**Background**

A company that weeds rice for organic growers builds its own field machines. It needs a small battery-driven weeding robot for flooded paddies. The robot drives along the gaps between the rows, and its wheels bury weed seedlings and cloud the water. Hand weeding is too slow, and tractors sink in.

**Goals**

- Rows are 270 mm apart. Work at least two gaps a pass, at least 120 mm wide in each. Nothing that touches the ground may come within 25 mm of a row when the robot is on its line.
- Pass over plants that stand 200 mm above the mud.
- Work in mud 20 to 90 mm deep over a firm pan, under up to 100 mm of water.
- Drive at 0.4 m/s against 250 N of drag, and pull 500 N for a short time to get free.
- Run 5.5 hours on a charge, at 24 V and 190 W on average.
- Turn round within a circle of 1.5 m.
- Steer by corrected satellite position, and send a forward picture to the operator.
- Carry a stop button that cuts the drives without software. The robot must not restart when the button is released.
- Let one person roll a dead machine out of the field.

**Constraints**

- Mass: 85 kg.
- It travels on a trailer bed 1.3 m wide.
- Protection IP54, in full sun and air up to 35 °C, with abrasive mud thrown at every moving part.
- People will lean on it: allow 200 N on any outer edge.
- A failed drive is changed at the field's edge with hand tools.
- 20 machines a year, at about €10,000 each for parts and labour.

**Design reasoning**

## What the rows and the mud fix

I centre the robot on a row. Rows then lie at 0, 270 and 540 mm to each side, and the free gaps are centred at 135 and 405 mm. Everything that touches the ground has to run on those four lines.

- **Drag:** 250 N × 0.394 m / 2 = 49 N m a wheel. Getting free at 500 N takes 99 N m.
- **Pitching:** the drives' reaction turns the body about the axle. At 130 N m a wheel it is 260 N m.
- **Sun:** a bare 0.6 × 1.0 m deck would take in about 0.6 m² × 900 W/m² × 0.4 = 220 W, against 80 W of losses inside.

## Two wheels, and something to stop the pitching

| Choice | Option | Verdict |
|---|---|---|
| Running gear | Four driven wheels | About 38 kg more (two wheels at 14.8 kg and two drives at 13.5 kg together, less 5.6 kg for the balls); 44% of the mass budget |
| | **Two driven wheels** | Turns by a difference in speed, with no steering linkage |
| Balance | One support in front | Working drag alone gives 99 N m, and the nose weight only about 35 N m, so the nose lifts |
| | **One in front, one behind** | Holds in both directions |
| Support | Castor wheel | Has bearings and a swivel to seal in mud |
| | **Hollow ball** | Slides any way in a turn on the spot; nothing to seal |
| Shade | Flat roof | Needs a frame to be stiff |
| | **Spun dish on one mast** | Curved sheet is stiff with four ribs; also the satellite antenna's ground plane |

The wheels are 135 mm wide and centred 402.5 mm out. A ball on the centre line would run on a row, so the balls stand 133 mm off it on opposite sides, one 447 mm ahead of the axle and one as far behind.

## Wheels that dig and let the mud fall out

Each wheel has two 2.66 mm discs with eight spokes, joined by 20 folded treads. A tread forms a cleat 34 mm high and a low ridge with a window. The radius over the cleats is 394 mm.

The hub runs on two greased bronze bushes, and a 10 mm shoulder screw drives it. At 130 N m the screw carries 130 / 0.025 = 5.2 kN at each side of the shaft, or 66 MPa in shear. With both screws out, the wheels turn free of reducer and brake, so a dead machine can be rolled.

## Torque from motor to ground

| Link | Gives | Needed |
|---|---|---|
| Motor, limited to 12.5 A | 0.77 × 200 × 0.85 = 130 N m | 49 working, 99 to get free |
| Reducer 200:1 | 90 N m rated, 140 peak | as above |
| Torque arm's bush | 2 kN | 130 N m / 0.073 m = 1.8 kN |
| Outer 6206 bearing | about 11 kN static | 456 N × 172.5 / 62 = 1.3 kN under the weight alone |

At 3000 rpm the wheel makes 15 rpm, or 0.6 m/s. Two bearings in a housing carry the wheel, so its load stays out of the reducer. The reducer hangs on the half shaft, and one arm with a rubber bush takes its torque to a cross member.

Two lip seals face the mud and run on a hardened sleeve that can be renewed. Grease pushed in between bearing and seals leaves under the lips and carries mud out. A shield on the wheel covers the housing's nose.

## Balls set to the depth of the mud

Each ball hangs on a 50 × 2 mm tube that slides in an acetal guide. The guide runs from floor to deck, so water on the post passes through the body without entering it. A collar above limits the drop to 17.5 mm in front and 35 mm behind. A clamp flange below carries a rubber buffer, which meets the guide after 3.2 mm.

Six cross holes set the ball's underside 8, 23, 38, 58, 78 or 108 mm above the cleats' tips, so that the wheels keep the weight.

The worst load is on the front ball in reverse: (260 + 35) N m / 0.447 m = 660 N. The rear ball gets (260 − 35) / 0.447 = 500 N. I allow half of the larger load, 330 N, as side drag. It bends post and neck to between 35 and 40 MPa at their weakest holes.

There are four guides for two posts, because all four also hold the deck to the floor. The rear post can move to the other gap; in front the camera is in the way.

## A closed body in the shade

The tub is 595 × 995 mm. The dish, 1160 mm across, shades it. With 80 W of losses I expect air at about 50 °C inside on a 35 °C day. A hand on the dish's rim gives 200 N × 0.58 m = 116 N m, or 33 MPa in the mast and 43 MPa at its bolt holes. Three times that at the holes' edges, 130 MPa, is still below the yield of 304, about 205 MPa.

## Making twenty a year

At €10,000 and 20 machines, tooling for pressings or mouldings cannot pay. I choose cut-and-folded sheet, turned parts and simple spinning formers, and buy motors and reducers.

| Pieces | Material | Process | What it asks of the shape |
|---|---|---|---|
| Tub, end plates, treads | 304, 1.21 mm | laser, then bent | Reliefs at corners; tub welded |
| Deck, hatches | 5052, 2 mm | laser; deck bent | Reliefs at the deck's corners, welded shut |
| Doublers, wheel discs, drive plates, lugs | 304, 2.66 and 4.76 mm | laser | Flat outlines |
| Balls | 304, 1.21 mm | spinning | Lip at the equator, hole at the pole |
| Necks, posts, mast | 304 tube | sawing, drilling; neck end turned | Straight tube |
| Half shafts; seal sleeves | 316; 420 | turning, grinding; keyways milled | Sleeve hardened |
| Wheel hubs | 304 | turning | Finished before welding, bush seats clear of the welds |
| Bearing housings, hub caps, canopy hub | 6061 | turning; housing also milled | One bore for both bearings |
| Dish, ribs | 5052 | spinning; laser | Ribs welded to dish and hub |
| Guides, collars, flanges, shields | acetal | turning; guides' flats milled | Blind threads in the guides |
| Stop box | PA12 | powder printing | Open underside |

## Stop, supply and leads

A 25.6 V, 50 Ah pack holds 1280 Wh; 190 W for 5.5 hours takes 1045 Wh. The stop button's two contacts feed a bought safety relay. It opens the contactor, lets the brakes close and disables the drivers. A separate button restarts it.

The aerials' leads run down outside the mast to glands in the deck. Deck leads unplug under the rear hatch. No cable crosses a turning joint.

## Building it and reaching the drives

1. Weld tub, deck, wheels, balls and dish.
2. Lower the gearmotors in loose, push each axle in from outside, and bolt the torque arms last.
3. Fit guides, mast, electronics and battery.
4. Lower the deck over the mast and screw it to the guides.
5. Fit posts, wheels and dish.

For a drive change both hatches, battery and wheel come off, the drive's leads are undone at driver and control board, the end screw, the arm's bolt and the bearing housing's four screws are undone, the axle is drawn outward with its housing, and the gearmotor leaves through the front hatch. Before any of this the other wheel's shoulder screw must be back in, so that its brake keeps the machine from rolling, and the body must be jacked up and set on a broad-footed stand under the cross members, on the side being worked on: with one wheel gone, its weight lies almost on the line between the balls, and it can tip onto the mechanic. Each machine is to come with such a stand and a jack with the same broad foot, which stay at the field's edge; neither is in the model yet. Both carry 2 kN, against 0.9 kN for the whole machine, and work from 300 to 400 mm: the floor lies 340 mm above hard ground, and up to 34 mm lower where the cleats sink in.

## Check against the brief

- **Gaps worked:** met, two at 135 mm.
- **Distance to rows:** met, 30 mm at the ball's weld lip, about 28 mm with the post's play, and 65 mm at the wheels.
- **Plants 200 mm high:** met with the body level. The lowest nipple is 333 mm above the cleats' tips, so 243 mm above the mud at 90 mm of sinking. If the front ball sinks 40 mm below its setting, the body's front edge comes down to about 205 mm; to be tested.
- **Mud and water depth:** settings cover 8 to 108 mm, and the level body stays about 140 mm above the deepest water. How far balls and wheels sink is to be tested.
- **Speed and pull:** torque suffices (130 N m against 99); grip in mud is to be tested. At 500 N the rear ball takes up to (197 − 35) / 0.447 = 360 N of the weight, which leaves the wheels about 550 N; if they slip, the cleats must grow.
- **5.5 hours at 24 V and 190 W:** met by capacity until the pack has aged to 82% (1045 of 1280 Wh), when it must be replaced; the average draw is to be tested.
- **Turning circle:** met, 1.23 m over the wheels.
- **Steering and picture:** to be tested. On its buffer the body pitches 0.6°, which moves the antenna about 6 mm.
- **Stop:** provided in hardware; to be tested.
- **Rolling a dead machine:** the wheels run free after two screws; one person's effort in mud is to be tested.
- **Mass:** missed. My estimates add up to about 93 kg, 8 over. Heavy wheels and a welded steel body are the price of simple making. Deck and hatches are of 5052, as no steel is welded to them: at 2 mm they weigh about 4.6 kg, where 1.21 mm steel would take 8.1 kg. Before release tub and end plates must change to the same sheet, which saves about 5 kg, and thinner wheel discs must give the rest. The steel pieces now welded to the tub would then have to be bolted and sealed, and the discs' strength worked out. The model still has the steel tub and end plates and the 2.66 mm wheel discs.
- **Trailer:** met, 1.16 m.
- **IP54 and heat:** to be tested, as is wear by mud. The posts' guides have no wipers, and must get them if grit jams or scores the posts.
- **200 N on an edge:** the mast holds; the dish's rim, the deck's edge and the mast's guide with its screws are to be tested.
- **Drive change:** to be tested. The two hatches' 28 screws make it slow.
- **Cost:** not costed; parts and hours must be priced before release. Folded sheet, turned parts, spinning and bought gearmotors serve it.

One more trade-off and one fault remain. On hard ground the body leans about 5° onto its front ball at the 38 mm setting, and 1° at the lowest. At the highest setting the clamp flange sits round the thinner neck, its set screw has to take up 2.3 mm a side, and the buffer grips only 2 mm of the post. Before release the post must start 30 mm further down, so that both sit on its full diameter and the flange's bolt passes above the neck's end.

design.py (build123d, millimetres) builds the pieces and their assembly, and ends with product, the parts list, where each made piece names the folder of its shop programs. Its other words: bodies: what moves as one, the first standing still; joins: how the copies of a body hold; joints: a tree, each at 0 in the pose drawn; holds_by: the pair that keeps a setting, or hand, or load; flexible: thin and springy; stops: copies that meet at the end of a range; couples: gears, screws, belts and cables; rolls: how it runs on the floor; cables: drawn only; order: each copy with the way it comes from, and how far; show: about six seconds of the product at work; set: formed after fitting; comes_out: pulls right out; along: threaded on before the wire is fixed; yearly: how many are made in a year; spec: the ratings, loads, sizes and flows of such a product; drives: what moves each axis; unit: two parts of one bought reducer or screw. Part 1 of 3:

FILE: design.py
"""Two-wheeled paddy field weeding robot. x runs along the axle, and the front is -y."""
import math

from build123d import *


# Sheet stock
THIN, MEDIUM, HEAVY, PLATE = 1.21, 1.52, 2.66, 4.76
DECK_T = 2  # deck and hatches, of aluminium
BEND_R = {THIN: 1.5, MEDIUM: 2, DECK_T: 2, HEAVY: 3}  # inside radius for each thickness
CLEAR = {3: 3.4, 4: 4.5, 5: 5.5, 6: 6.6, 8: 9, 10: 11}  # clearance holes
PITCH = {3: 0.5, 4: 0.7, 5: 0.8, 6: 1, 8: 1.25, 10: 1.5}
CLINCH = {4: (5.4, 7.9, 2), 5: (6.4, 8.7, 2)}  # self-clinching nuts: shank, body, height
WELD_NUT, WELD_COLLAR = (17, 8), (12.5, 1.15)  # DIN 929 M10: across flats and height; hole for the centring collar, and its height
RIVET_HOLE, RIVET_HEAD, RIVET_THREAD = 7, 0.8, (3, 12)  # M5 rivet nuts as set; the thread's depths count from the wall's outer face
WASHER_D, WASHER_HOLE, WASHER_T = 20, 10.5, 2  # ISO 7089 M10
SIDES = (-1, 1)
LEAD_IN = 0.5  # chamfer of bores that take a shaft or spigot
DRILL_POINT = 0.3  # length of a drill's point, in diameters

# Body
DECK_W, DECK_L, DECK_Z, SKIRT = 604.6, 1004.6, 524, 69  # the skirts pass the heads of the rivet nuts by 2 mm a side
TUB_W, TUB_L, TUB_Z = 595, 995, 340
SEAL_T, SEAL_GAP = 6, 4  # foam under the deck: free, squeezed
UNDER_DECK = DECK_Z - DECK_T
FLOOR_Z = TUB_Z + THIN
TUB_H = UNDER_DECK - SEAL_GAP - TUB_Z
CORNER_LAP, FLOOR_LAP = 25, 35  # flanges of walls and floor that frame the end plates
RELIEF = 1.5
RIM_W, RIM_SLIT = 13, 0.8  # walls and end plates fold inward under the deck's foam
SKIRT_SCREWS = [(y, 466) for y in (-270, -110, 110, 270)]  # y and z on each side, behind the wheel
DECK_HOLE, SKIRT_SLOT = 7, 11  # under flanged M5 heads, the deck's holes allow 1 mm each way and the skirts' slots 3 mm along the body
SHIM_W, SHIM_L, SHIM_T = 16, 20, 2  # pushed up behind the skirt round each screw; 1 or 3 thick where the gap asks for it
DOUBLER_W, DOUBLER_L = 100, 98  # under each post guide, welded to floor and end plate
HATCH_BORDER, HATCH_R = 20, 6
HATCH_SPANS, SPACER_D = (4, 3), 8  # screws under 100 apart, each on a spacer that sets the foam's squeeze
FRONT_HATCH = dict(w=380, l=290, y=-210, foam=3, gap=2)  # the foam is drawn free, and is squeezed to the gap
REAR_HATCH = dict(w=406, l=312, y=228, foam=10, gap=7)

# Axle
AXLE_Z = 394
WALL_X = TUB_W / 2
DRIVE_PLATE_L, DRIVE_PLATE_LOW, DRIVE_PLATE_HIGH = 180, 51, 70  # below and above the axle
MEMBER_Y, MEMBER_W, MEMBER_H, MEMBER_WALL, MEMBER_R = 58, 25, 40, 1.5, 3  # cross members of rectangular tube
MEMBER_L = TUB_W - 2 * (THIN + PLATE)
GUSSET_L, GUSSET_FOOT = 52, 10  # from each cross member up each drive plate
END_THREAD, END_PILOT = 18, 24  # M8 in both ends of the shaft
SHAFT_D, SHAFT_END_D, SHAFT_COLLAR_D, SHAFT_PLAY, HUB_PLAY = 30, 25, 37, 0.04, 0.06
BEARING_D, BEARING_W = 62, 16  # 6206-2RS
SLEEVE_D, LIP_SEAL_D, LIP_SEAL_W = 35, 52, 7  # DIN 3760 35 x 52 x 7 on a hardened sleeve
CIRCLIP_D, CIRCLIP_T, CIRCLIP_SLOT = 65, 2, 2.15  # DIN 472 62 x 2
KEY_W, KEY_H, KEY_L, KEY_DEPTH = 8, 7, 50, 4  # DIN 6885 A
HOUSING_D, SPIGOT_D, SPIGOT_L, SPIGOT_PLAY = 74, 80, 10, 0.6
FLANGE_SQUARE, FLANGE_D, FLANGE_T, FLANGE_PCD = 100, 130, 15, 110
NOSE_D, NOSE_L, HOUSING_IN = 60, 12, 83
HOUSING_END_D, HOUSING_END_L = 70, 9  # it stands between the heads of the reducer's screws
SHOULDER_D, SHOULDER_L, SEAL_STOP_D = 55, 2, 46
NIPPLE_AT, NIPPLE_THREAD = 8, 8  # DIN 71412 A M6 under the flange: from the wall, depth
ORING_D, ORING_CORD, ORING_RECESS = 82, 1.5, 85.4  # lies in the wall's hole, squeezed between flange and drive plate
BEARING_PRESS, BEARING_PLAY = 0.01, 0.025  # k6 on the shaft, H7 in the housing
# Stations along each half of the axle, from the middle of the robot
REDUCER_X, SHAFT_FROM, INNER_BEARING_X, OUTER_BEARING_X = 164, 119, 222, 284
SHAFT_STEP_X, NIPPLE_X, SHAFT_TO = 372, 400, 520
SLEEVE_X = OUTER_BEARING_X + BEARING_W
SEAL_X = WALL_X + FLANGE_T + NOSE_L - 1 - 2 * LIP_SEAL_W
KEY_FLOOR = (SHAFT_END_D - SHAFT_PLAY) / 2 - KEY_DEPTH
HUB_FROM, WHEEL_IN, WHEEL_OUT, CROSS_BOLT_X, HUB_TO, CAP_TO = 326, 335, 470, 484, 498, 535

# Wheel
RING_R, RING_W, CENTRE_R = 360, 38, 88
SPOKES, SPOKE_W, WINDOW_R = 8, 24, (18, 35)  # corner radii at hub and ring
TREADS, CLEAT_H, CLEAT_TIP, RIDGE_H, TREAD_WINDOW = 20, 34, 17, 12, 56
CLEAT_HALF, FOOT_ANGLE = 4, 2  # degrees of the ring under half a cleat and under each foot
HUB_D, DISC_SEAT_D, STUB_D = 46, 42, 36
BUSHES = {"inner": (SHAFT_D, 34, 350), "outer": (SHAFT_END_D, 28, 426)}  # ISO 3547, clear of the discs' welds: bore, outside, station
HUB_SEALS = {"inner": (SHAFT_D, 37, 328), "outer": (SHAFT_END_D, 32, 494)}  # sealing rings G 30 x 37 x 4 and G 25 x 32 x 4, likewise
BUSH_L, BUSH_PRESS, HUB_SEAL_W = 20, 0.06, 4
HUB_ROOM_D, STUB_BORE = 31, 26  # full of grease, so that the hub's steel never touches the shaft
END_PLAY, CAP_PLAY = 0.5, 0.3  # without its cross bolt a wheel runs free on its bushes
CROSS_BOLT_D, CROSS_BOLT_L = 10, 40  # ISO 7379 shoulder screw in reamed holes
CAP_SCREW_D, CAP_SCREW_H = 14, 8  # counterbore for an ISO 4762 M8
SHIELD_D, SHIELD_BORE, SHIELD_SKIRT, SHIELD_PRESS = 72, 62, 10, 0.1  # pressed on a knurl
SHIELD_CHAMFER = 3  # leads it onto the knurl, and leaves room for the root of the inner disc's weld
SPOKE_ANGLE = {-1: 14, 1: 32}
TREAD_ANGLE = 4.5  # from a spoke to the next cleat
BOLT_ANGLE = 22.5  # from a spoke to the cross bolt

# Ball supports
POST_X, POST_Y = 133, 447
TUBE_D, TUBE_WALL, TUBE_PLAY = 50, 2, 0.6
BALL_Z, POST_FROM, POST_TO = 35, 266, 620  # the balls ride on the mud, which the cleats sink into
BALL_D, BALL_LIP, BALL_LIP_R = 200, 3, 2.5
BALL_FLAT, BALL_DRAIN = 50, 10
BALL_HALF = math.sqrt(BALL_D**2 - BALL_FLAT**2) / 2
NECK_D, NECK_WALL, NECK_HOLE = 46, 1.5, 46.2
NECK_SPIGOT, NECK_LAP = 45.7, 10  # skimmed to enter the raw bore of the post
COLLAR_D, COLLAR_H, COLLAR_CHAMFER = 100, 18, 1
SET_SCREW_WAYS = (245, 65)
# Each post slides between its two collars. The lower one, the clamp flange, is bolted through the post, and takes the ball's load to the guide
CLAMP_Z, BUFFER_D, BUFFER_T, BUFFER_GRIP = 312, 62, 8, 1  # the rubber ring on it gives 1.2 mm under the 660 N of both drives' peak torque
POST_RISE = FLOOR_Z - CLAMP_Z - COLLAR_H - BUFFER_T
COLLAR_GAPS = (17.5, 35)  # front, rear: so far a ball drops into a hole; with its collar set down on the guide, a post is locked
POST_SETTINGS = (-30, -15, 0, 20, 40, 70)  # the ball's height for the depth of the mud: 8 to 108 above the cleats' tips
INDEX_HOLE, INDEX_SEAT, INDEX_HEAD_D = 6.2, 40, 11  # a hole for each setting; the M6 bolt's head lies sunk in the flange
GUIDE_BORE, GUIDE_WAIST, GUIDE_D, GUIDE_FLANGE, GUIDE_PCD = 50.8, 64, 90, 20, 78
GUIDE_LAND, GUIDE_RELIEF_D = 40, 54  # the post bears at both ends of its guide
FLOOR_HOLE, FLOOR_PLAY = 66, 0.4  # the guide's spigot stands in its doubler
GUIDE_FLAT = 35  # the upper flange clears the end plate's rim
GUIDE_THREAD, GUIDE_PILOT = 15, 17  # blind M5, so that no water follows a screw into the body; the pilot's depth is that of its full diameter
GUIDE_NOSE_D, GUIDE_NOSE_Z = 58, DECK_Z + 3.5  # stands through the deck, clear of the screw heads
NOSE_HOLE, NOSE_LEAD = 61, 1.5  # the deck's hole, and the cone that finds it
GUIDE_SEAL, GUIDE_GAP = 2, 1.7  # soft rubber between each flange and its sheet, and under the stop box: free, squeezed
LOWER_LAND, UPPER_LAND = 70, 65  # these bear on the sheets, and set the rubber's squeeze
GUIDE_Z = FLOOR_Z + HEAVY
GUIDE_H, MAST_GUIDE_H = UNDER_DECK - GUIDE_Z, UNDER_DECK - FLOOR_Z

# Mast and canopy
MAST_FROM, MAST_BOLT_Z = 420, 475
MAST_WAIST, MAST_WELL, MAST_HOLE = 62, 40, 53  # the guide outside and under the mast, and the hole in the deck
CROWN_Z, DISH_R, CROWN_FLAT = 980, 562, 65
DOME_T, DOME_HOLE = THIN, 16
CROWN_PCD = 104  # four M5 through the crown
CROWN_R, KNEE_R = 830, 360  # the crown is a sphere, and runs out into a cone at the knee
DISH_KNEE = (KNEE_R, math.sqrt(CROWN_R**2 - CROWN_FLAT**2) - math.sqrt(CROWN_R**2 - KNEE_R**2))
LIP_H, LIP_R = 20, 5
DRAIN_D = 4
CANOPY_HUB_D, CANOPY_HUB_H, CANOPY_FLANGE_D, CANOPY_FLANGE_T, CANOPY_SOCKET = 66, 90, 116, 8, 60
BOLT_HOLE = 8.2  # M8 cross bolts
MAST_RING_CORD, MAST_RING_D, MAST_RING_SLOT = 4, 56.4, 4.8  # O-ring 50 x 4 in the top of the mast guide, under the deck
PATCH_D, PATCH_H = 88, 10  # the satellite antenna stands on the crown, which is its ground plane
WELL_D, WELL_H, WELL_WINDOW, WINDOW_DROP, WINDOW_WAY = 44, 26, 16, 17.5, 165  # its tail and plug pass through the hub's well and out of a window
JACK_R, JACK_DROP, JACK_WAY, JACK_HOLE = 85, 45, 135, 10.2  # to a socket in a rib, where fingers and spanner reach both its ends
CANOPY_BOLT, CANOPY_SET_SCREW = 65, 55  # below the hub's top
RIBS, RIB_H, RIB_TIP = 4, 84, 10
WHIP_AT, WHIP_L, WHIP_COIL, WHIP_HOLE = 20, 400, 135, 10.2  # its foot stands this far beyond the crown's flat
CANOPY_Z = CROWN_Z - DOME_T
MAST_TO = CANOPY_Z - CANOPY_HUB_H + CANOPY_SOCKET
TIE_Z = 595

# Deck fittings
BOX_X, BOX_Y, BOX_W, BOX_L, BOX_H, BOX_WALL = -251, -443, 70, 78, 66, 3
BOX_SEAM, SEAM_W, SEAM_DEPTH = 4, 0.8, 0.5  # under its top
BOX_SCREWS = (52, 60)
START_Z, START_HOLE, BOX_LEAD = 17, 16.2, (-14, 44, 8)  # the grommet's hole: x, z, diameter
STOP_HOLE, STOP_TRAVEL = 22.3, 4  # IEC 60947-5-1 22 mm panel hole
CAMERA_X, CAMERA_Y, CAMERA_D, CAMERA_L, CAMERA_TILT = 166, -390, 66, 115, 20
CAMERA_SEAMS, CAMERA_PANEL = (16, 100), (22, 60)  # front ring and rear cap, from the front; the sunk panel on top
VISOR_L, VISOR_T, SADDLE_SCREWS = 6, 1.5, (-16, 16)  # the sun shield stands out over the lens; its screws lie ahead of and behind the pivot
PIVOT_H, PIVOT_DROP, PIVOT_BACK = 98, 22, 40  # above the deck, under the camera's axis, behind its front
BRACKET_W, BRACKET_L, BRACKET_TOP, BRACKET_RIB, BRACKET_RIB_H, BRACKET_SCREWS = 73, 44, 28, 22, 62, (30, 16)
GLAND_HOLE = 12.2  # M12 x 1.5
GLANDS = {"stop": (-272, -376), "camera": (88, -388), "whip": (-58, 30), "antenna": (-15, 57)}  # the last is behind the mast

# Gearmotor: 24 V, 250 W, 3000 rpm through 200:1
RATIO, PINION_Z, REDUCER_D, REDUCER_W, REDUCER_PCD, REDUCER_SLEEVE = 200, 30, 100, 86, 85, 92  # hypoid: bore 25, 4 x M8
MOTOR_Y, MOTOR_D, MOTOR_L, MOTOR_SQUARE, MOTOR_SCREWS, MOTOR_SHAFT = -108, 76, 140, 84, 68, 11
REDUCER_ROOM, MOTOR_KEY_Z = 44, 17
BRAKE_D, BRAKE_L, ENCODER_D, ENCODER_L = 56, 29, 44, 18
MOTOR_Z = AXLE_Z + PINION_Z
# The reducer hangs on its half shaft alone. One arm with a rubber bush takes its torque to the rear cross member
END_WASHER_D = 36  # draws the hollow shaft against the half shaft's shoulder
ARM_X = REDUCER_X + (REDUCER_W + PLATE) / 2  # middle of the arm, on the reducer's outer face
ARM_SQUARE, ARM_W, ARM_HOLE, ARM_Y, ARM_RISE = 84, 42, 44, MEMBER_Y + MEMBER_W / 2, 18  # its eye stands over the cross member
ARM_ANGLE = math.degrees(math.atan2(ARM_RISE, ARM_Y))
EYE_D, EYE_SHOULDER_D = 32, 35
EYE_BORE, EYE_L, EYE_PRESS, SLEEVE_L = 25, 25, 0.08, 28  # a rubber-metal bush 10 x 25 x 25/28, which bears 1.8 kN at peak torque
LUG_GAP = SLEEVE_L + 2 * WASHER_T  # the washers beside the bush go to whichever side has the room
LUG_LEG, LUG_FOOT, LUG_R, LUG_SLOT = 6, 8, 15, 16  # legs down both walls of the tube; the slot points to the axle, and allows 3 mm each way

# Battery
BATTERY_W, BATTERY_L, BATTERY_H, BATTERY_Y = 190, 240, 150, -210
GRIP_Y, GRIP_H, GRIP_W = 55, 22, 25  # the pack's two carrying straps
CRADLE_H, CRADLE_END, CRADLE_LIP, CRADLE_LEDGE, STRAP_W, STRAP_SCREW_X = 32, 25, 28, 20, 40, 116
BATTERY_Z = FLOOR_Z + MEDIUM
STRAP_Z = BATTERY_Z + BATTERY_H + SEAL_GAP

# Electrics
PANEL_Z, ISOLATOR, CHARGE_SOCKET, VENT = 414, (-40, 22), (40, 20), (220, 12)  # in the rear plate: x, thread
PANEL_Y = TUB_L / 2 - THIN
TRAY_W, TRAY_L, TRAY_Y, MOUNT_H = 340, 250, 230, 20  # electronics plate on its rubber mounts
MOUNTS = [(i * (TRAY_W / 2 - 12), TRAY_Y + j * (TRAY_L / 2 - 12)) for i in SIDES for j in SIDES]
TRAY_Z = FLOOR_Z + MOUNT_H
TRAY_TOP = TRAY_Z + HEAVY
EAR_T = 4  # the feet of the bought units
UNITS = {  # x, y, distance between the two screws
    "left driver": (-115, 175, 84), "right driver": (115, 175, 84), "fuse": (-43, 160, 58), "contactor": (-5, 160, 62),
    "control fuse": (-69, 160, 58), "bar": (33, 160, 72), "relay": (64, 160, 94), "receiver": (-118, 285, 70), "radio": (118, 285, 70),
    "precharge fuse": (5, 222, 58)}
UNIT_TURNS = {"precharge fuse": -90}  # it lies across, between contactor and board
PORTS = {  # terminals and keyed sockets on the bought units: x, y, height
    "driver": {"plus": (-20, -24, 42), "minus": (-7, -24, 42), "motor": (16, -24, 42), "signal": (0, 24, 40)},
    "fuse": {"in": (0, -12, 28), "out": (0, 12, 28)},
    "contactor": {"in": (-12, 0, 62), "out": (12, 0, 62), "coil": (0, 15, 58), "mirror": (0, -15, 58)},
    "relay": {"buttons": (0, -30, 106), "mirror": (0, 0, 106), "board": (0, 30, 106)},
    "bar": {"battery": (0, -21, 24), "left": (0, -7, 24), "right": (0, 7, 24), "board": (0, 21, 24)},
    "receiver": {"antenna": (14, -16, 32), "data": (0, 14, 28)},
    "radio": {"aerial": (-14, -16, 32), "camera": (14, -16, 28), "data": (0, 14, 28)},
    "battery": {"plus": (-78, 95, BATTERY_H + 8), "minus": (55, 95, BATTERY_H + 8), "charge": (78, 95, BATTERY_H + 8)}}
BOARD_W, BOARD_L, BOARD_T, BOARD_Y, BOARD_EDGE, BOARD_HOLE, STANDOFF_H = 140, 90, 1.6, 288, 6, 3.2, 12
BOARD_SCREWS = [(i * (BOARD_W / 2 - BOARD_EDGE), j * (BOARD_L / 2 - BOARD_EDGE)) for i in (-1, 0, 1) for j in SIDES]
BOARD_Z = TRAY_Z + STANDOFF_H
SOCKETS = {  # middles of the keyed sockets on the control board
    "supply": (-44, -37), "contactor": (16, -37), "relay": (40, -37),
    "left brake": (-62, -25), "left encoder": (-62, -11), "left driver": (-62, 6), "receiver": (-62, 24),
    "right brake": (62, -25), "right encoder": (62, -11), "right driver": (62, 6), "radio": (62, 24)}
CLIPS_Y, CLIP_Z, CLIP_OFF = (-170, 0, 170), 482, 8  # cable clips on the side walls
DECK_CLIP_X, DECK_CLIPS_Y = 230, (-290, -100, 90)  # and under the deck, so that it lifts off with its leads

UP = (Align.CENTER, Align.CENTER, Align.MIN)
DOWN = (Align.CENTER, Align.CENTER, Align.MAX)


def polar(r, angle):
    return r * math.cos(math.radians(angle)), r * math.sin(math.radians(angle))


def circle_of(d, count=4, start=45):
    return [polar(d / 2, start + 360 * k / count) for k in range(count)]


def corners(w, l, x=0, y=0):
    return [(x + i * w / 2, y + j * l / 2) for i in SIDES for j in SIDES]


def folded(points, t, plane):
    """Section of a folded sheet: the points run along one face, and the sheet lies on their left."""
    points = [Vector(*p) for p in points]
    ways = [(b - a).normalized() for a, b in zip(points, points[1:])]
    left = [Vector(-w.Y, w.X) for w in (ways[0], *ways, ways[-1])]
    back = [p + (a + b) * (t / (1 + a.dot(b))) for p, a, b in zip(points, left, left[1:])]
    with BuildSketch(plane) as section:
        Polygon(*[(p.X, p.Y) for p in points + back[::-1]], align=None)
        for front, rear, a, b in zip(points[1:], back[1:], ways, ways[1:]):
            outer, inner = (front, rear) if a.cross(b).Z > 0 else (rear, front)
            fillet(section.vertices().sort_by_distance(outer)[0], BEND_R[t] + t)
            fillet(section.vertices().sort_by_distance(inner)[0], BEND_R[t])
    return section.sketch


def turned(*points):
    """Half section of a round piece, as (diameter, z)."""
    with BuildSketch(Plane.XZ) as section:
        Polygon(*[(d / 2, z) for d, z in points], align=None)
    return section.sketch


def pins(d, points, plane=Plane.XY, length=20):
    """Round bars through a plane, to cut holes with."""
    with BuildPart() as bars:
        with BuildSketch(plane):
            with Locations(*points):
                Circle(d / 2)
        extrude(amount=length / 2, both=True)
    return bars.part


def blind_hole(d, tapped, depth):
    """A thread along +z, and its tap drill down to the point."""
    drill = d - PITCH[d]
    with BuildPart() as hole:
        revolve(turned((0, 0), (d, 0), (d, tapped), (drill, tapped), (drill, depth - DRILL_POINT * drill), (0, depth)), Axis.Z)
    return hole.part


GUIDES = corners(2 * POST_X, 2 * POST_Y)
GUIDE_SCREWS = [(x + u, y + v) for x, y in [*GUIDES, (0, 0)] for u, v in circle_of(GUIDE_PCD)]
BRACKET_HOLES = corners(*BRACKET_SCREWS, CAMERA_X, CAMERA_Y)
UNIT_SCREWS = [(x + u, y + v) for name, (x, y, span) in UNITS.items() for u, v in circle_of(span, 2, UNIT_TURNS.get(name, 0) - 90)]


def hatch_screws(hatch, y=0):
    w, l = hatch["w"] - HATCH_BORDER, hatch["l"] - HATCH_BORDER
    m, n = HATCH_SPANS
    return [((i / m - 0.5) * w, y + (j / n - 0.5) * l) for i in range(m + 1) for j in range(n + 1) if i in (0, m) or j in (0, n)]


# ---------------------------------------------------------------- body


def make_tub():
    w, l, bend = TUB_W / 2, TUB_L / 2, BEND_R[THIN] + THIN
    lap, rim, neck = l - bend - RELIEF, PANEL_Y - RIM_W - 0.2, TUB_H - bend - RELIEF
    with BuildPart() as tub:
        extrude(folded([(-w, TUB_H), (-w, 0), (w, 0), (w, TUB_H)], THIN, Plane.XZ), amount=lap, both=True)
        with Locations((0, 0, neck)):
            Box(TUB_W, 2 * (rim + RIM_SLIT), TUB_H, align=UP, mode=Mode.SUBTRACT)
        for turn in (0, 180):
            extrude(folded([(w, neck), (w, TUB_H), (w - RIM_W, TUB_H)], THIN, Plane.XZ.rotated((0, 0, turn))), amount=rim, both=True)
            across = Plane.YZ.rotated((0, 0, turn))
            extrude(folded([(lap, 0), (l, 0), (l, FLOOR_LAP)], THIN, across), amount=w - CORNER_LAP - 0.5, both=True)
            level = Plane.XY.offset(bend + RELIEF).rotated((0, 0, turn))
            for points in ([(w, lap), (w, l), (w - CORNER_LAP, l)], [(w - CORNER_LAP, -l), (w, -l), (w, -lap)]):
                extrude(folded(points, THIN, level), amount=TUB_H - bend - RELIEF)
        with BuildSketch():  # beside its flanges the floor runs on to meet the feet of the end plates
            with Locations(*corners(TUB_W - CORNER_LAP - bend - RELIEF, 2 * lap + RELIEF)):
                Rectangle(CORNER_LAP - bend - RELIEF, RELIEF)
        extrude(amount=THIN)
        axle = Plane.YZ.shift_origin((0, 0, AXLE_Z - TUB_Z))
        add(pins(ORING_RECESS, [(0, 0)], axle, 2 * TUB_W), mode=Mode.SUBTRACT)
        add(pins(CLEAR[10], circle_of(FLANGE_PCD), axle, 2 * TUB_W), mode=Mode.SUBTRACT)
        add(pins(RIVET_HOLE, [(y, z - TUB_Z) for y, z in SKIRT_SCREWS], Plane.YZ, 2 * TUB_W), mode=Mode.SUBTRACT)
        add(pins(FLOOR_HOLE, GUIDES), mode=Mode.SUBTRACT)
        add(pins(CLEAR[5], GUIDE_SCREWS), mode=Mode.SUBTRACT)
        add(pins(CLEAR[6], MOUNTS), mode=Mode.SUBTRACT)
    return tub.part


def end_plate(holes):
    """Its feet stand on y = 0 of its sketch, at the level of the tub's underside, and its rim folds inward along z."""
    bend = BEND_R[THIN] + THIN
    neck = TUB_H - bend - RELIEF
    with BuildPart() as plate:
        with BuildSketch():
            with Locations((0, bend)):
                Rectangle(TUB_W - 2 * bend, neck - bend, align=(Align.CENTER, Align.MIN))
            with Locations(*[(s * (WALL_X - (CORNER_LAP + bend) / 2), bend / 2) for s in SIDES]):  # feet
                Rectangle(CORNER_LAP - bend, bend)
            for x, z, d in holes:
                with Locations((x, z - TUB_Z)):
                    Circle(d / 2, mode=Mode.SUBTRACT)
        extrude(amount=THIN)
        extrude(folded([(neck, 0), (TUB_H, 0), (TUB_H, RIM_W)], THIN, Plane.YZ), amount=WALL_X - bend, both=True)
    return plate.part


def make_front_plate():
    return end_plate([])


def make_rear_plate():
    return end_plate([(x, PANEL_Z, d + 0.3) for x, d in (ISOLATOR, CHARGE_SOCKET, VENT)])


def make_deck():
    """Its top face lies on z = 0."""
    w, l, bend = DECK_W / 2, DECK_L / 2, BEND_R[DECK_T] + DECK_T
    edge = bend + RELIEF
    with BuildPart() as deck:
        extrude(folded([(w, -SKIRT), (w, 0), (-w, 0), (-w, -SKIRT)], DECK_T, Plane.XZ), amount=l - edge, both=True)
        extrude(folded([(l, -SKIRT), (l, 0), (-l, 0), (-l, -SKIRT)], DECK_T, Plane.YZ), amount=w - edge, both=True)
        with BuildSketch(Plane.XY.offset(-edge)):  # the skirts run on to close the corners
            with GridLocations(DECK_W - DECK_T, 0, 2, 1):
                Rectangle(DECK_T, DECK_L - 2 * DECK_T - 0.4)
            with GridLocations(0, DECK_L - DECK_T, 1, 2):
                Rectangle(DECK_W, DECK_T)
        extrude(amount=edge - SKIRT)
        with BuildSketch():
            for hatch in (FRONT_HATCH, REAR_HATCH):
                with Locations((0, hatch["y"])):
                    RectangleRounded(hatch["w"] - 2 * HATCH_BORDER, hatch["l"] - 2 * HATCH_BORDER, HATCH_R)
        extrude(amount=-DECK_T, mode=Mode.SUBTRACT)
        add(pins(CLINCH[5][0], [p for hatch in (FRONT_HATCH, REAR_HATCH) for p in hatch_screws(hatch, hatch["y"])]), mode=Mode.SUBTRACT)
        with BuildSketch(Plane.YZ):
            with Locations(*[(y, z - DECK_Z) for y, z in SKIRT_SCREWS]):
                SlotOverall(SKIRT_SLOT, DECK_HOLE)
        extrude(amount=DECK_W, both=True, mode=Mode.SUBTRACT)
        add(pins(NOSE_HOLE, GUIDES), mode=Mode.SUBTRACT)
        add(pins(MAST_HOLE, [(0, 0)]), mode=Mode.SUBTRACT)
        add(pins(DECK_HOLE, GUIDE_SCREWS), mode=Mode.SUBTRACT)
        add(pins(CLINCH[5][0], BRACKET_HOLES), mode=Mode.SUBTRACT)
        add(pins(CLEAR[4], corners(*BOX_SCREWS, BOX_X, BOX_Y)), mode=Mode.SUBTRACT)
        add(pins(GLAND_HOLE, list(GLANDS.values())), mode=Mode.SUBTRACT)
    return deck.part


def make_deck_gasket():
    with BuildPart() as gasket:
        with BuildSketch():
            RectangleRounded(TUB_W, TUB_L, 1)
            RectangleRounded(TUB_W - 2 * RIM_W, TUB_L - 2 * RIM_W, HATCH_R, mode=Mode.SUBTRACT)
        extrude(amount=SEAL_T)
    return gasket.part


def hatch_sheet(hatch, t, opening):
    with BuildPart() as sheet:
        with BuildSketch():
            RectangleRounded(hatch["w"], hatch["l"], HATCH_R)
            if opening:
                RectangleRounded(hatch["w"] - 2 * HATCH_BORDER, hatch["l"] - 2 * HATCH_BORDER, HATCH_R, mode=Mode.SUBTRACT)
            with Locations(*hatch_screws(hatch)):
                Circle((SPACER_D if opening else CLEAR[5]) / 2, mode=Mode.SUBTRACT)
        extrude(amount=t)
    return sheet.part


def make_front_hatch():
    return hatch_sheet(FRONT_HATCH, DECK_T, False)


def make_rear_hatch():
    return hatch_sheet(REAR_HATCH, DECK_T, False)


def make_front_gasket():
    return hatch_sheet(FRONT_HATCH, FRONT_HATCH["foam"], True)


def make_rear_gasket():
    return hatch_sheet(REAR_HATCH, REAR_HATCH["foam"], True)


# ---------------------------------------------------------------- wheel


def make_wheel_disc():
    with BuildPart() as disc:
        with BuildSketch(mode=Mode.PRIVATE) as windows:
            Circle(RING_R - RING_W)
            Circle(CENTRE_R, mode=Mode.SUBTRACT)
            with PolarLocations(RING_R / 2, SPOKES):
                Rectangle(RING_R, SPOKE_W, mode=Mode.SUBTRACT)
            for r, round_by in zip((CENTRE_R, RING_R - RING_W), WINDOW_R):
                fillet([v for v in windows.vertices() if abs(math.hypot(v.X, v.Y) - r) < 0.01], round_by)
        with BuildSketch():
            Circle(RING_R)
            add(windows.sketch, mode=Mode.SUBTRACT)
            Circle(DISC_SEAT_D / 2 + 0.1, mode=Mode.SUBTRACT)
        extrude(amount=HEAVY)
    return disc.part


def make_tread():
    """A cleat on +x between two feet that lie on the rings, then a low ridge with a window; z = 0 is its middle."""
    seat = RING_R / math.cos(math.radians(FOOT_ANGLE / 2))
    heel, tip, step = CLEAT_HALF + FOOT_ANGLE, RING_R + CLEAT_H - THIN, 360 / TREADS
    inner_face = [polar(seat + 0.1, step - heel - 0.2), polar(RING_R + RIDGE_H, step / 2), polar(seat, heel), polar(seat, CLEAT_HALF),
                  (tip, CLEAT_TIP / 2 - THIN), (tip, THIN - CLEAT_TIP / 2), polar(seat, -CLEAT_HALF), polar(seat, -heel)]
    with BuildPart() as tread:
        extrude(folded(inner_face, THIN, Plane.XY), amount=(WHEEL_OUT - WHEEL_IN) / 2, both=True)
        with Locations(Rot(0, 0, CLEAT_HALF + FOOT_ANGLE / 2) * Pos(RING_R, 3)):
            Box(2 * CLEAT_H, 2 * CLEAT_H, TREAD_WINDOW, align=(Align.CENTER, Align.MIN, Align.CENTER), mode=Mode.SUBTRACT)
    return tread.part


def hub_bore():
    """(diameter, station) from the inboard end: a seal's seat, each bush's seat with its lead-in and shoulder, and the other seal's seat."""
    (_, big, big_x), (_, small, small_x) = BUSHES.values()
    (_, mouth, mouth_x), (_, tip, tip_x) = HUB_SEALS.values()
    return [(mouth + 1, HUB_FROM), (mouth, HUB_FROM + 1), (mouth, mouth_x + HUB_SEAL_W), (big + 0.5, mouth_x + HUB_SEAL_W), (big + 0.5, big_x - 1),
            (big, big_x), (big, big_x + BUSH_L), (HUB_ROOM_D, big_x + BUSH_L), (HUB_ROOM_D, small_x - 3), (small, small_x), (small, small_x + BUSH_L),
            (STUB_BORE, small_x + BUSH_L), (STUB_BORE, tip_x), (tip, tip_x), (tip, HUB_TO - LEAD_IN), (tip + 0.6, HUB_TO)]


def make_wheel_hub():
    """z = 0 is its inboard end. All of it is cut before the discs are welded on."""
    inner, outer = WHEEL_IN + HEAVY, WHEEL_OUT - HEAVY
    outside = [(STUB_D - 1, HUB_TO), (STUB_D, HUB_TO - 0.5), (STUB_D, WHEEL_OUT), (DISC_SEAT_D - 1, WHEEL_OUT), (DISC_SEAT_D, WHEEL_OUT - 0.5), (DISC_SEAT_D, outer),
               (HUB_D, outer), (HUB_D, inner), (DISC_SEAT_D, inner), (DISC_SEAT_D, HUB_FROM + 0.5), (DISC_SEAT_D - 1, HUB_FROM)]
    with BuildPart() as hub:
        revolve(turned(*[(d, x - HUB_FROM) for d, x in hub_bore() + outside]), Axis.Z)
        add(pins(CROSS_BOLT_D, [(0, CROSS_BOLT_X - HUB_FROM)], Plane.YZ, HUB_D), mode=Mode.SUBTRACT)
        add(pins(6, [(0, NIPPLE_X - HUB_FROM)], Plane.YZ.offset(HUB_D / 2), HUB_D / 2), mode=Mode.SUBTRACT)  # M6 for a grease nipple
    return hub.part


def make_hub_cap():
    """Screwed to the shaft's end, which lies on z = 0, it keeps the wheel on."""
    mouth, end, bore = HUB_TO + END_PLAY - SHAFT_TO, CAP_TO - SHAFT_TO, SHAFT_END_D + CAP_PLAY
    with BuildPart() as cap:
        revolve(turned((bore + 1, mouth), (STUB_D - 1, mouth), (STUB_D, mouth + 0.5), (STUB_D, end - 1), (STUB_D - 2, end), (CAP_SCREW_D, end),
                       (CAP_SCREW_D, end - CAP_SCREW_H), (CLEAR[8], end - CAP_SCREW_H), (CLEAR[8], 0), (bore, 0), (bore, mouth + 0.5)), Axis.Z)
    return cap.part


def make_mud_shield():
    """Pressed on the hub, it turns over the housing's nose; z = 0 lies on the wheel's disc."""
    bore, web = DISC_SEAT_D - SHIELD_PRESS, WHEEL_IN - HUB_FROM
    with BuildPart() as shield:
        revolve(turned((bore + 2 * SHIELD_CHAMFER, 0), (SHIELD_D, 0), (SHIELD_D, web + SHIELD_SKIRT), (SHIELD_BORE, web + SHIELD_SKIRT), (SHIELD_BORE, web),
                       (bore, web), (bore, SHIELD_CHAMFER)), Axis.Z)
    return shield.part


# ---------------------------------------------------------------- ball supports


def ball_inside():
    """The face that lies on the spinning mandrel: flat pole, sphere and a narrow welding lip."""
    r, rim = BALL_D / 2 - THIN, BALL_HALF - THIN
    with BuildLine() as line:
        pole = Line((0, 0), (math.sqrt(r**2 - rim**2), 0))
        RadiusArc(pole @ 1, (r, rim), -r)
        Line((r, rim), (BALL_D / 2 + BALL_LIP, rim))
        fillet(line.vertices().sort_by_distance((r, rim))[0], BALL_LIP_R)
    return line.wire()


def ball_half(hole):
    """The pole's inside lies on z = 0, and the half opens upward."""
    inside = ball_inside()
    with BuildPart() as half:
        with BuildSketch(Plane.XZ):
            with BuildLine():
                add(inside)
                offset(amount=THIN, side=Side.RIGHT)
            make_face()
        revolve(axis=Axis.Z)
        Cylinder(hole / 2, 4 * THIN, mode=Mode.SUBTRACT)
    return half.part


def make_ball_top():
    return ball_half(NECK_HOLE)


def make_ball_bottom():
    return ball_half(BALL_DRAIN)  # drains neck and post


def tube(d, wall, length):
    with BuildPart() as piece:
        with BuildSketch():
            Circle(d / 2)
            Circle(d / 2 - wall, mode=Mode.SUBTRACT)
        extrude(amount=length)
    return piece.part


NECK_L = POST_FROM + NECK_LAP - BALL_Z - THIN
INDEX_Z = [CLAMP_Z + COLLAR_H / 2 - setting for setting in POST_SETTINGS]
POST_HOLES, NECK_HOLES = [z - POST_FROM for z in INDEX_Z if z > POST_FROM], [z - BALL_Z - THIN for z in INDEX_Z if z < POST_FROM]


def make_ball_neck():  # runs through the ball, and is welded to both poles
    bore, step = NECK_D - 2 * NECK_WALL, NECK_L - NECK_LAP
    with BuildPart() as neck:
        revolve(turned((bore, 0), (NECK_D, 0), (NECK_D, step), (NECK_SPIGOT, step + 2), (NECK_SPIGOT, NECK_L - LEAD_IN),
                       (NECK_SPIGOT - 2 * LEAD_IN, NECK_L), (bore, NECK_L)), Axis.Z)
        add(pins(INDEX_HOLE, [(0, z) for z in NECK_HOLES], Plane.XZ, 2 * NECK_D), mode=Mode.SUBTRACT)
    return neck.part


def make_ball_post():
    with BuildPart() as post:
        add(tube(TUBE_D, TUBE_WALL, POST_TO - POST_FROM))
        add(pins(INDEX_HOLE, [(0, z) for z in POST_HOLES], Plane.XZ, 2 * TUBE_D), mode=Mode.SUBTRACT)
    return post.part


def make_post_buffer():
    """Stretched over the post, it lies on the clamp flange."""
    return tube(BUFFER_D, (BUFFER_D - TUBE_D + BUFFER_GRIP) / 2, BUFFER_T)


def spool(height, waist, inside):
    """A guide from floor to deck with a land and a flange at each end, tapped 4 x M5; z = 0 is the lower land."""
    low, high = GUIDE_GAP, height - GUIDE_GAP
    with BuildPart() as guide:
        revolve(turned((LOWER_LAND, 0), (LOWER_LAND, low), (GUIDE_D, low), (GUIDE_D, low + GUIDE_FLANGE), (waist, low + GUIDE_FLANGE),
                       (waist, high - GUIDE_FLANGE), (GUIDE_D, high - GUIDE_FLANGE), (GUIDE_D, high), (UPPER_LAND, high), (UPPER_LAND, height), *inside), Axis.Z)
        with Locations(Pos(0, 0, low), Pos(0, 0, high) * Rot(180, 0, 0)):
            with Locations(*circle_of(GUIDE_PCD)):
                add(blind_hole(5, GUIDE_THREAD, GUIDE_PILOT + DRILL_POINT * (5 - PITCH[5])), mode=Mode.SUBTRACT)
    return guide.part


def make_post_guide():
    top, spigot, low, high = GUIDE_NOSE_Z - GUIDE_Z, FLOOR_HOLE - FLOOR_PLAY, GUIDE_LAND - HEAVY, GUIDE_NOSE_Z - GUIDE_Z - GUIDE_LAND
    nose = [(GUIDE_NOSE_D, GUIDE_H), (GUIDE_NOSE_D, top - 2 * NOSE_LEAD), (GUIDE_NOSE_D - 2 * NOSE_LEAD, top), (GUIDE_BORE + 1, top), (GUIDE_BORE, top - 0.5)]
    bore = [(GUIDE_BORE, high), (GUIDE_RELIEF_D, high), (GUIDE_RELIEF_D, low), (GUIDE_BORE, low), (GUIDE_BORE, 1 - HEAVY), (GUIDE_BORE + 1, -HEAVY)]
    foot = [(spigot - 1, -HEAVY), (spigot, 0.5 - HEAVY), (spigot, 0)]
    with BuildPart() as guide:
        add(spool(GUIDE_H, GUIDE_WAIST, nose + bore + foot))
        with Locations((0, GUIDE_FLAT, GUIDE_H)):
            Box(GUIDE_D, GUIDE_D, GUIDE_GAP + GUIDE_FLANGE + 1, align=(Align.CENTER, Align.MIN, Align.MAX), mode=Mode.SUBTRACT)
    return guide.part


def guide_ring(land):
    with BuildPart() as gasket:
        add(tube(GUIDE_D, (GUIDE_D - land - 0.4) / 2, GUIDE_SEAL))
        add(pins(5.3, circle_of(GUIDE_PCD)), mode=Mode.SUBTRACT)
    return gasket.part


def make_floor_gasket():
    return guide_ring(LOWER_LAND)


def make_guide_gasket():
    with BuildPart() as gasket:
        add(guide_ring(UPPER_LAND))
        split(bisect_by=Plane.XZ.offset(-GUIDE_FLAT), keep=Keep.TOP)
    return gasket.part


def collar_ring():
    with BuildPart() as ring:
        add(tube(COLLAR_D, (COLLAR_D - TUBE_D - TUBE_PLAY) / 2, COLLAR_H))
        chamfer(ring.edges().filter_by(GeomType.CIRCLE), COLLAR_CHAMFER)
    return ring.part


def make_collar():
    with BuildPart() as collar:
        add(collar_ring())
        add(pins(8, [(0, COLLAR_H / 2)], Plane.YZ, 2 * COLLAR_D), mode=Mode.SUBTRACT)  # two M8 set screws
    return collar.part


def make_clamp_flange():
    """The lower collar. Its bolt runs along y through a hole of the post, and its set screw takes up the play."""
    middle, wall = [(0, COLLAR_H / 2)], COLLAR_D / 2
    with BuildPart() as flange:
        add(collar_ring())
        add(pins(8, middle, Plane.YZ.offset(wall), COLLAR_D), mode=Mode.SUBTRACT)  # M8
        add(pins(6, middle, Plane.XZ.offset(wall), COLLAR_D), mode=Mode.SUBTRACT)  # M6
        add(pins(INDEX_HOLE, middle, Plane.XZ.offset(-wall), COLLAR_D), mode=Mode.SUBTRACT)
        add(pins(INDEX_HEAD_D, middle, Plane.XZ.offset(-COLLAR_D), 2 * (COLLAR_D - INDEX_SEAT)), mode=Mode.SUBTRACT)
    return flange.part


# ---------------------------------------------------------------- mast and canopy

MAST_HOLES = (MAST_BOLT_Z - MAST_FROM, CANOPY_Z - CANOPY_BOLT - MAST_FROM)


def make_mast():
    with BuildPart() as mast:
        add(tube(TUBE_D, TUBE_WALL, MAST_TO - MAST_FROM))
        add(pins(BOLT_HOLE, [(0, z) for z in MAST_HOLES], Plane.XZ, 2 * TUBE_D), mode=Mode.SUBTRACT)
    return mast.part


def dome_inside():
    """The face that lies on the spinning mandrel, as (radius, depth): flat, crown, cone, gutter and rolled lip."""
    with BuildLine() as line:
        Line((DOME_HOLE / 2, 0), (CROWN_FLAT, 0))
        crown = RadiusArc((CROWN_FLAT, 0), DISH_KNEE, -CROWN_R)
        way = crown % 1
        cone = PolarLine(DISH_KNEE, DISH_R - KNEE_R, direction=way, length_mode=LengthMode.HORIZONTAL)
        gutter = JernArc(cone @ 1, way, LIP_R + DOME_T, -90 - math.degrees(math.atan2(way.Y, way.X)))
        wall = Line(gutter @ 1, gutter @ 1 - Vector(0, LIP_H - 2 * LIP_R))
        bead = JernArc(wall @ 1, (0, -1), LIP_R - DOME_T, 180)
        Line(bead @ 1, bead @ 1 + Vector(0, 2 * LIP_R))
    return line.edges()


def whip_seat():
    """On the dome's inside at the aerial's foot, looking out through the sheet."""
    crown = dome_inside()[1]
    point, way = crown @ (WHIP_AT / crown.length), crown % (WHIP_AT / crown.length)
    return Plane((-point.X, 0, point.Y), (0, 1, 0), (-way.Y, 0, -way.X))


def make_dome():
    """As on the mandrel: the crown's inside lies on z = 0, and the dish opens upward."""
    inside = dome_inside()
    with BuildPart() as dome:
        with BuildSketch(Plane.XZ):
            with BuildLine():
                add(inside)
                offset(amount=DOME_T, side=Side.RIGHT)
            make_face()
        revolve(axis=Axis.Z)
        add(pins(CLEAR[5], circle_of(CROWN_PCD)), mode=Mode.SUBTRACT)
        add(pins(WHIP_HOLE, [(0, 0)], whip_seat()), mode=Mode.SUBTRACT)
        gutter = inside[3].arc_center
        add(pins(DRAIN_D, circle_of(2 * gutter.X), Plane.XY.offset(gutter.Y + LIP_R), 2 * LIP_R), mode=Mode.SUBTRACT)  # drains
    return dome.part


WINDOW = Plane((*polar(CANOPY_HUB_D / 2, WINDOW_WAY), -WINDOW_DROP), (0, 0, 1), (*polar(1, WINDOW_WAY), 0))  # on the hub, looking outward


def make_canopy_hub():
    """Its top face, under the dome, lies on z = 0."""
    socket, low = TUBE_D + TUBE_PLAY, -CANOPY_HUB_H
    with BuildPart() as hub:
        revolve(turned((WELL_D, 0), (WELL_D, -WELL_H), (0, -WELL_H), (0, low + CANOPY_SOCKET),
                       (socket, low + CANOPY_SOCKET), (socket, low + 1), (socket + 2, low), (CANOPY_HUB_D - 2, low), (CANOPY_HUB_D, low + 1),
                       (CANOPY_HUB_D, -CANOPY_FLANGE_T), (CANOPY_FLANGE_D, -CANOPY_FLANGE_T), (CANOPY_FLANGE_D, 0)), Axis.Z)
        add(pins(5, circle_of(CROWN_PCD)), mode=Mode.SUBTRACT)
        add(pins(WELL_WINDOW, [(0, 0)], WINDOW, WELL_D), mode=Mode.SUBTRACT)
        add(pins(BOLT_HOLE, [(0, -CANOPY_BOLT)], Plane.XZ, CANOPY_FLANGE_D), mode=Mode.SUBTRACT)
        add(pins(8, [(0, -CANOPY_SET_SCREW)], Plane.YZ.offset(TUBE_D / 2)), mode=Mode.SUBTRACT)  # M8 set screw against the mast's play
    return hub.part


def make_canopy_rib():
    """x is the radius, y the depth under the crown."""
    root, notch, knee = CANOPY_HUB_D / 2, CANOPY_FLANGE_D / 2 + 1, DISH_KNEE
    with BuildPart() as rib:
        with BuildSketch(Plane.XY.offset(-HEAVY / 2)):
            with BuildLine():
                RadiusArc((CROWN_FLAT, 0), knee, -CROWN_R)
                Polyline(knee, (knee[0], knee[1] + RIB_TIP), (root, RIB_H), (root, CANOPY_FLANGE_T + 2), (root + 2, CANOPY_FLANGE_T),
                         (notch, CANOPY_FLANGE_T), (notch, 0), (CROWN_FLAT, 0))
            make_face()
            with Locations((JACK_R, JACK_DROP)):
                Circle(JACK_HOLE / 2, mode=Mode.SUBTRACT)
        extrude(amount=HEAVY, dir=(0, 0, 1))
    return rib.part


def make_mast_guide():
    """The O-ring is rolled down the fitted mast into the open recess on top, where the deck shuts it in."""
    socket, floor, top, ledge = TUBE_D + TUBE_PLAY, MAST_FROM - FLOOR_Z, MAST_GUIDE_H, MAST_GUIDE_H - MAST_RING_SLOT
    recess = [(MAST_RING_D + 1, top), (MAST_RING_D, top - 1.2), (MAST_RING_D, ledge), (socket + 1, ledge), (socket, ledge - 0.5)]
    with BuildPart() as guide:
        add(spool(top, MAST_WAIST, [*recess, (socket, floor), (MAST_WELL, floor), (MAST_WELL, 0)]))
        add(pins(BOLT_HOLE, [(0, MAST_BOLT_Z - FLOOR_Z)], Plane.XZ, GUIDE_D), mode=Mode.SUBTRACT)
    return guide.part


# ---------------------------------------------------------------- deck fittings


def make_stop_box():
    with BuildPart() as box:
        Box(BOX_W, BOX_L, BOX_H, align=UP)
        fillet(box.edges().filter_by(Axis.Z), 3)
        fillet(box.faces().sort_by(Axis.Z)[-1].edges(), 2)
        with BuildSketch(Plane.XY.offset(BOX_H - BOX_SEAM)):
            Rectangle(BOX_W + 1, BOX_L + 1)
            RectangleRounded(BOX_W - 2 * SEAM_DEPTH, BOX_L - 2 * SEAM_DEPTH, 3 - SEAM_DEPTH, mode=Mode.SUBTRACT)
        extrude(amount=-SEAM_W, mode=Mode.SUBTRACT)
        Box(BOX_W - 2 * BOX_WALL, BOX_L - 2 * BOX_WALL, BOX_H - BOX_WALL, align=UP, mode=Mode.SUBTRACT)
        with Locations(*corners(*BOX_SCREWS)):  # bosses for M4 inserts
            Box(13, 13, 14, align=UP)
            Cylinder(2.5, 11, align=UP, mode=Mode.SUBTRACT)
        add(pins(STOP_HOLE, [(0, 0)], Plane.XY.offset(BOX_H)), mode=Mode.SUBTRACT)
        add(pins(START_HOLE, [(0, START_Z)], Plane.XZ.offset(BOX_L / 2)), mode=Mode.SUBTRACT)
        add(pins(BOX_LEAD[2], [BOX_LEAD[:2]], Plane.XZ.offset(-BOX_L / 2)), mode=Mode.SUBTRACT)
    return box.part


def make_box_gasket():
    with BuildPart() as gasket:
        with BuildSketch():
            RectangleRounded(BOX_W, BOX_L, 3)
            with Locations(*corners(*BOX_SCREWS)):
                Circle(CLEAR[4] / 2, mode=Mode.SUBTRACT)
        extrude(amount=GUIDE_SEAL)
    return gasket.part


def make_right_camera_bracket():
    """Half of the camera's yoke, whose middle is x = 0: a foot, an upright and a stiffening flange on its front."""
    w, l, bend = BRACKET_W / 2, BRACKET_L / 2, BEND_R[HEAVY] + HEAVY
    top, low = PIVOT_H + BRACKET_TOP / 2, bend + RELIEF
    with BuildPart() as bracket:
        extrude(folded([(0.5, 0), (w, 0), (w, top)], HEAVY, Plane.XZ), amount=l, both=True)  # one yoke in two halves
        with BuildSketch(Plane.YZ):  # the upright tapers to a round end
            with BuildLine():
                Polyline((BRACKET_TOP - l, PIVOT_H), (l, 2 * low), (l, -1), (-l, -1), (-l, PIVOT_H))
                ThreePointArc((-l, PIVOT_H), (BRACKET_TOP / 2 - l, top), (BRACKET_TOP - l, PIVOT_H))
            make_face()
            with Locations((BRACKET_TOP / 2 - l, PIVOT_H)):
                Circle(CLEAR[6] / 2, mode=Mode.SUBTRACT)
        extrude(amount=BRACKET_W, both=True, mode=Mode.INTERSECT)
        extrude(folded([(w - BRACKET_RIB, -l - low), (w, -l - low), (w, -l)], HEAVY, Plane.XY.offset(low)), amount=BRACKET_RIB_H - low)
        add(pins(CLEAR[5], corners(*BRACKET_SCREWS)), mode=Mode.SUBTRACT)
    return bracket.part


def make_left_camera_bracket():
    with BuildPart() as bracket:
        add(make_right_camera_bracket())
        mirror(about=Plane.YZ, mode=Mode.REPLACE)
    return bracket.part



def make_drive_plate():
    with BuildPart() as plate:
        with BuildSketch():
            with Locations((0, (DRIVE_PLATE_HIGH - DRIVE_PLATE_LOW) / 2)):
                RectangleRounded(DRIVE_PLATE_L, DRIVE_PLATE_HIGH + DRIVE_PLATE_LOW, 3)
            Circle(SPIGOT_D / 2, mode=Mode.SUBTRACT)
            with Locations(*circle_of(FLANGE_PCD)):
                Circle(WELD_COLLAR[0] / 2, mode=Mode.SUBTRACT)
        extrude(amount=PLATE)
    return plate.part


def make_doubler():
    """It leads the post's load into the end plate, which lies toward +y."""
    with BuildPart() as pad:
        with BuildSketch():
            with Locations((0, PANEL_Y - THIN - POST_Y - 0.1)):
                RectangleRounded(DOUBLER_W, DOUBLER_L, HATCH_R, align=(Align.CENTER, Align.MAX))
            Circle(FLOOR_HOLE / 2, mode=Mode.SUBTRACT)
            with Locations(*circle_of(GUIDE_PCD)):
                Circle(CLEAR[5] / 2, mode=Mode.SUBTRACT)
        extrude(amount=HEAVY)
    return pad.part


def make_cross_member():
    """Its middle line is the x axis. A hole in its top lets the air out when its ends are welded shut."""
    with BuildPart() as member:
        with BuildSketch(Plane.YZ):
            RectangleRounded(MEMBER_W, MEMBER_H, MEMBER_R)
            RectangleRounded(MEMBER_W - 2 * MEMBER_WALL, MEMBER_H - 2 * MEMBER_WALL, MEMBER_R - MEMBER_WALL, mode=Mode.SUBTRACT)
        extrude(amount=MEMBER_L / 2, both=True)
        add(pins(DRAIN_D, [(0, 0)], Plane.XY.offset(MEMBER_H / 2)), mode=Mode.SUBTRACT)
    return member.part


def make_gusset():
    """x runs inward from the drive plate, y up from the floor."""
    top = AXLE_Z + DRIVE_PLATE_HIGH - FLOOR_Z - 3
    with BuildPart() as gusset:
        with BuildSketch():
            Polygon((0, GUSSET_FOOT), (GUSSET_L, GUSSET_FOOT), (GUSSET_L, MEMBER_H), (GUSSET_FOOT, top), (0, top), align=None)
        extrude(amount=HEAVY)
    return gusset.part


def make_torque_lug():
    """A saddle on the rear cross member, whose top lies on y = 0; x runs to the rear."""
    inside, outside, bolt = MEMBER_W / 2 + 0.2, MEMBER_W / 2 + LUG_LEG, AXLE_Z + ARM_RISE - FLOOR_Z - MEMBER_H
    with BuildPart() as lug:
        with BuildSketch():
            Polygon((outside, LUG_FOOT - MEMBER_H), (outside, 0), (LUG_R, bolt), (0, bolt), (0, 0), (inside, 0), (inside, LUG_FOOT - MEMBER_H), align=None)
            mirror(about=Plane.YZ)
            with Locations((0, bolt)):
                Circle(LUG_R)
                SlotOverall(LUG_SLOT, WASHER_HOLE, rotation=ARM_ANGLE, mode=Mode.SUBTRACT)
        extrude(amount=PLATE / 2, both=True)
    return lug.part


def make_bearing_housing():
    """z = 0 is the face of the flange that bears on the tub's wall. Grease from the nipple lifts both lips, and pushes the mud out ahead of it."""
    spigot, bore, nose = SPIGOT_D - SPIGOT_PLAY, BEARING_D + BEARING_PLAY, FLANGE_T + NOSE_L
    clip, seat, seal, step = INNER_BEARING_X - WALL_X, OUTER_BEARING_X + BEARING_W - WALL_X, SEAL_X - WALL_X, HOUSING_END_L - HOUSING_IN
    with BuildPart() as housing:
        revolve(turned((bore + 1, -HOUSING_IN), (HOUSING_END_D - 1, -HOUSING_IN), (HOUSING_END_D, 0.5 - HOUSING_IN), (HOUSING_END_D, step),
                       (HOUSING_D, step + 2), (HOUSING_D, -SPIGOT_L),
                       (spigot - 1, -SPIGOT_L), (spigot, 1.5 - SPIGOT_L), (spigot, 0), (FLANGE_D, 0), (FLANGE_D, FLANGE_T), (NOSE_D, FLANGE_T),
                       (NOSE_D, nose - 0.5), (NOSE_D - 1, nose), (LIP_SEAL_D + 0.8, nose), (LIP_SEAL_D, nose - 1), (LIP_SEAL_D, seal),
                       (SEAL_STOP_D, seal), (SEAL_STOP_D, seat + SHOULDER_L), (SHOULDER_D, seat + SHOULDER_L), (SHOULDER_D, seat),
                       (bore, seat), (bore, 1 - HOUSING_IN)), Axis.Z)
        with Locations((0, 0, clip)):
            Cylinder(CIRCLIP_D / 2, CIRCLIP_SLOT, align=DOWN, mode=Mode.SUBTRACT)
        Box(FLANGE_SQUARE, FLANGE_SQUARE, 4 * HOUSING_IN, mode=Mode.INTERSECT)
        add(pins(CLEAR[10], circle_of(FLANGE_PCD), length=4 * FLANGE_T), mode=Mode.SUBTRACT)
        with Locations(Pos(0, -FLANGE_SQUARE / 2, NIPPLE_AT) * Rot(-90, 0, 0)):
            add(blind_hole(6, NIPPLE_THREAD, FLANGE_SQUARE / 2), mode=Mode.SUBTRACT)
    return housing.part


def sleeve_outline():
    """(diameter, z) from the bearing's side, with a lead-in for the seals' lips."""
    end = HUB_FROM - END_PLAY - SLEEVE_X
    return [(SHAFT_D + 2, 0), (SLEEVE_D, 0), (SLEEVE_D, end - 2), (SLEEVE_D - 1.6, end), (SHAFT_D, end), (SHAFT_D, 1)]


def make_seal_sleeve():
    """The seals' track: hardened, ground, and renewed when it is worn."""
    with BuildPart() as sleeve:
        revolve(turned(*sleeve_outline()), Axis.Z)
    return sleeve.part


def shaft_outline():
    """(diameter, z) from the reducer's end to the wheel's. Each bearing is pressed over its own seat only."""
    end, seat, hub, stub = SHAFT_END_D - SHAFT_PLAY, SHAFT_D + BEARING_PRESS, SHAFT_D - HUB_PLAY, SHAFT_END_D - HUB_PLAY
    shoulder, collar = REDUCER_X + REDUCER_SLEEVE / 2, INNER_BEARING_X + BEARING_W
    stations = [(end - 3, SHAFT_FROM), (end, SHAFT_FROM + 3), (end, shoulder), (hub - 1, shoulder), (hub, shoulder + 0.5), (hub, INNER_BEARING_X),
                (seat, INNER_BEARING_X + 1), (seat, collar), (SHAFT_COLLAR_D, collar),
                (SHAFT_COLLAR_D, OUTER_BEARING_X), (seat, OUTER_BEARING_X), (seat, SLEEVE_X - 1), (hub, SLEEVE_X),
                (hub, SHAFT_STEP_X), (stub, SHAFT_STEP_X + 12), (stub, SHAFT_TO - 2), (stub - 3, SHAFT_TO)]
    return [(d, x - SHAFT_FROM) for d, x in stations]


def make_half_shaft():
    with BuildPart() as shaft:
        revolve(turned((0, 0), *shaft_outline(), (0, SHAFT_TO - SHAFT_FROM)), Axis.Z)
        with Locations(Pos(0, 0, 0), Pos(0, 0, SHAFT_TO - SHAFT_FROM) * Rot(180, 0, 0)):
            add(blind_hole(8, END_THREAD, END_PILOT), mode=Mode.SUBTRACT)
        with BuildSketch(Plane.YZ.offset(KEY_FLOOR)):
            with Locations((0, REDUCER_X - SHAFT_FROM)):
                SlotOverall(KEY_L, KEY_W, rotation=90)
        extrude(amount=KEY_H, mode=Mode.SUBTRACT)
        add(pins(CROSS_BOLT_D, [(0, CROSS_BOLT_X - SHAFT_FROM)], Plane.YZ, HUB_D), mode=Mode.SUBTRACT)
    return shaft.part


def make_reducer_bracket():
    """The torque arm: a flat plate round the axle, with x to the rear."""
    with BuildPart() as bracket:
        with BuildSketch() as outline:
            RectangleRounded(ARM_SQUARE, ARM_SQUARE, 6)
            SlotCenterPoint((ARM_Y / 2, ARM_RISE / 2), (ARM_Y, ARM_RISE), ARM_W)
            fillet(outline.vertices().sort_by_distance((ARM_SQUARE / 2, ARM_RISE / 2))[:2], 2)
            Circle(ARM_HOLE / 2, mode=Mode.SUBTRACT)
            with Locations(*circle_of(REDUCER_PCD)):
                Circle(CLEAR[8] / 2, mode=Mode.SUBTRACT)
            with Locations((ARM_Y, ARM_RISE)):
                Circle(EYE_D / 2 + 0.1, mode=Mode.SUBTRACT)
        extrude(amount=PLATE / 2, both=True)
    return bracket.part


def make_torque_eye():
    """Welded into the arm up to its shoulder, and reamed for its bush afterwards."""
    step = (EYE_L + PLATE) / 2
    with BuildPart() as ring:
        revolve(turned((EYE_BORE, 0), (EYE_D - 1, 0), (EYE_D, LEAD_IN), (EYE_D, step), (EYE_SHOULDER_D, step), (EYE_SHOULDER_D, EYE_L),
                       (EYE_BORE + 1, EYE_L), (EYE_BORE, EYE_L - LEAD_IN)), Axis.Z)
    return ring.part


def make_end_washer():
    return tube(END_WASHER_D, (END_WASHER_D - CLEAR[8]) / 2, PLATE)
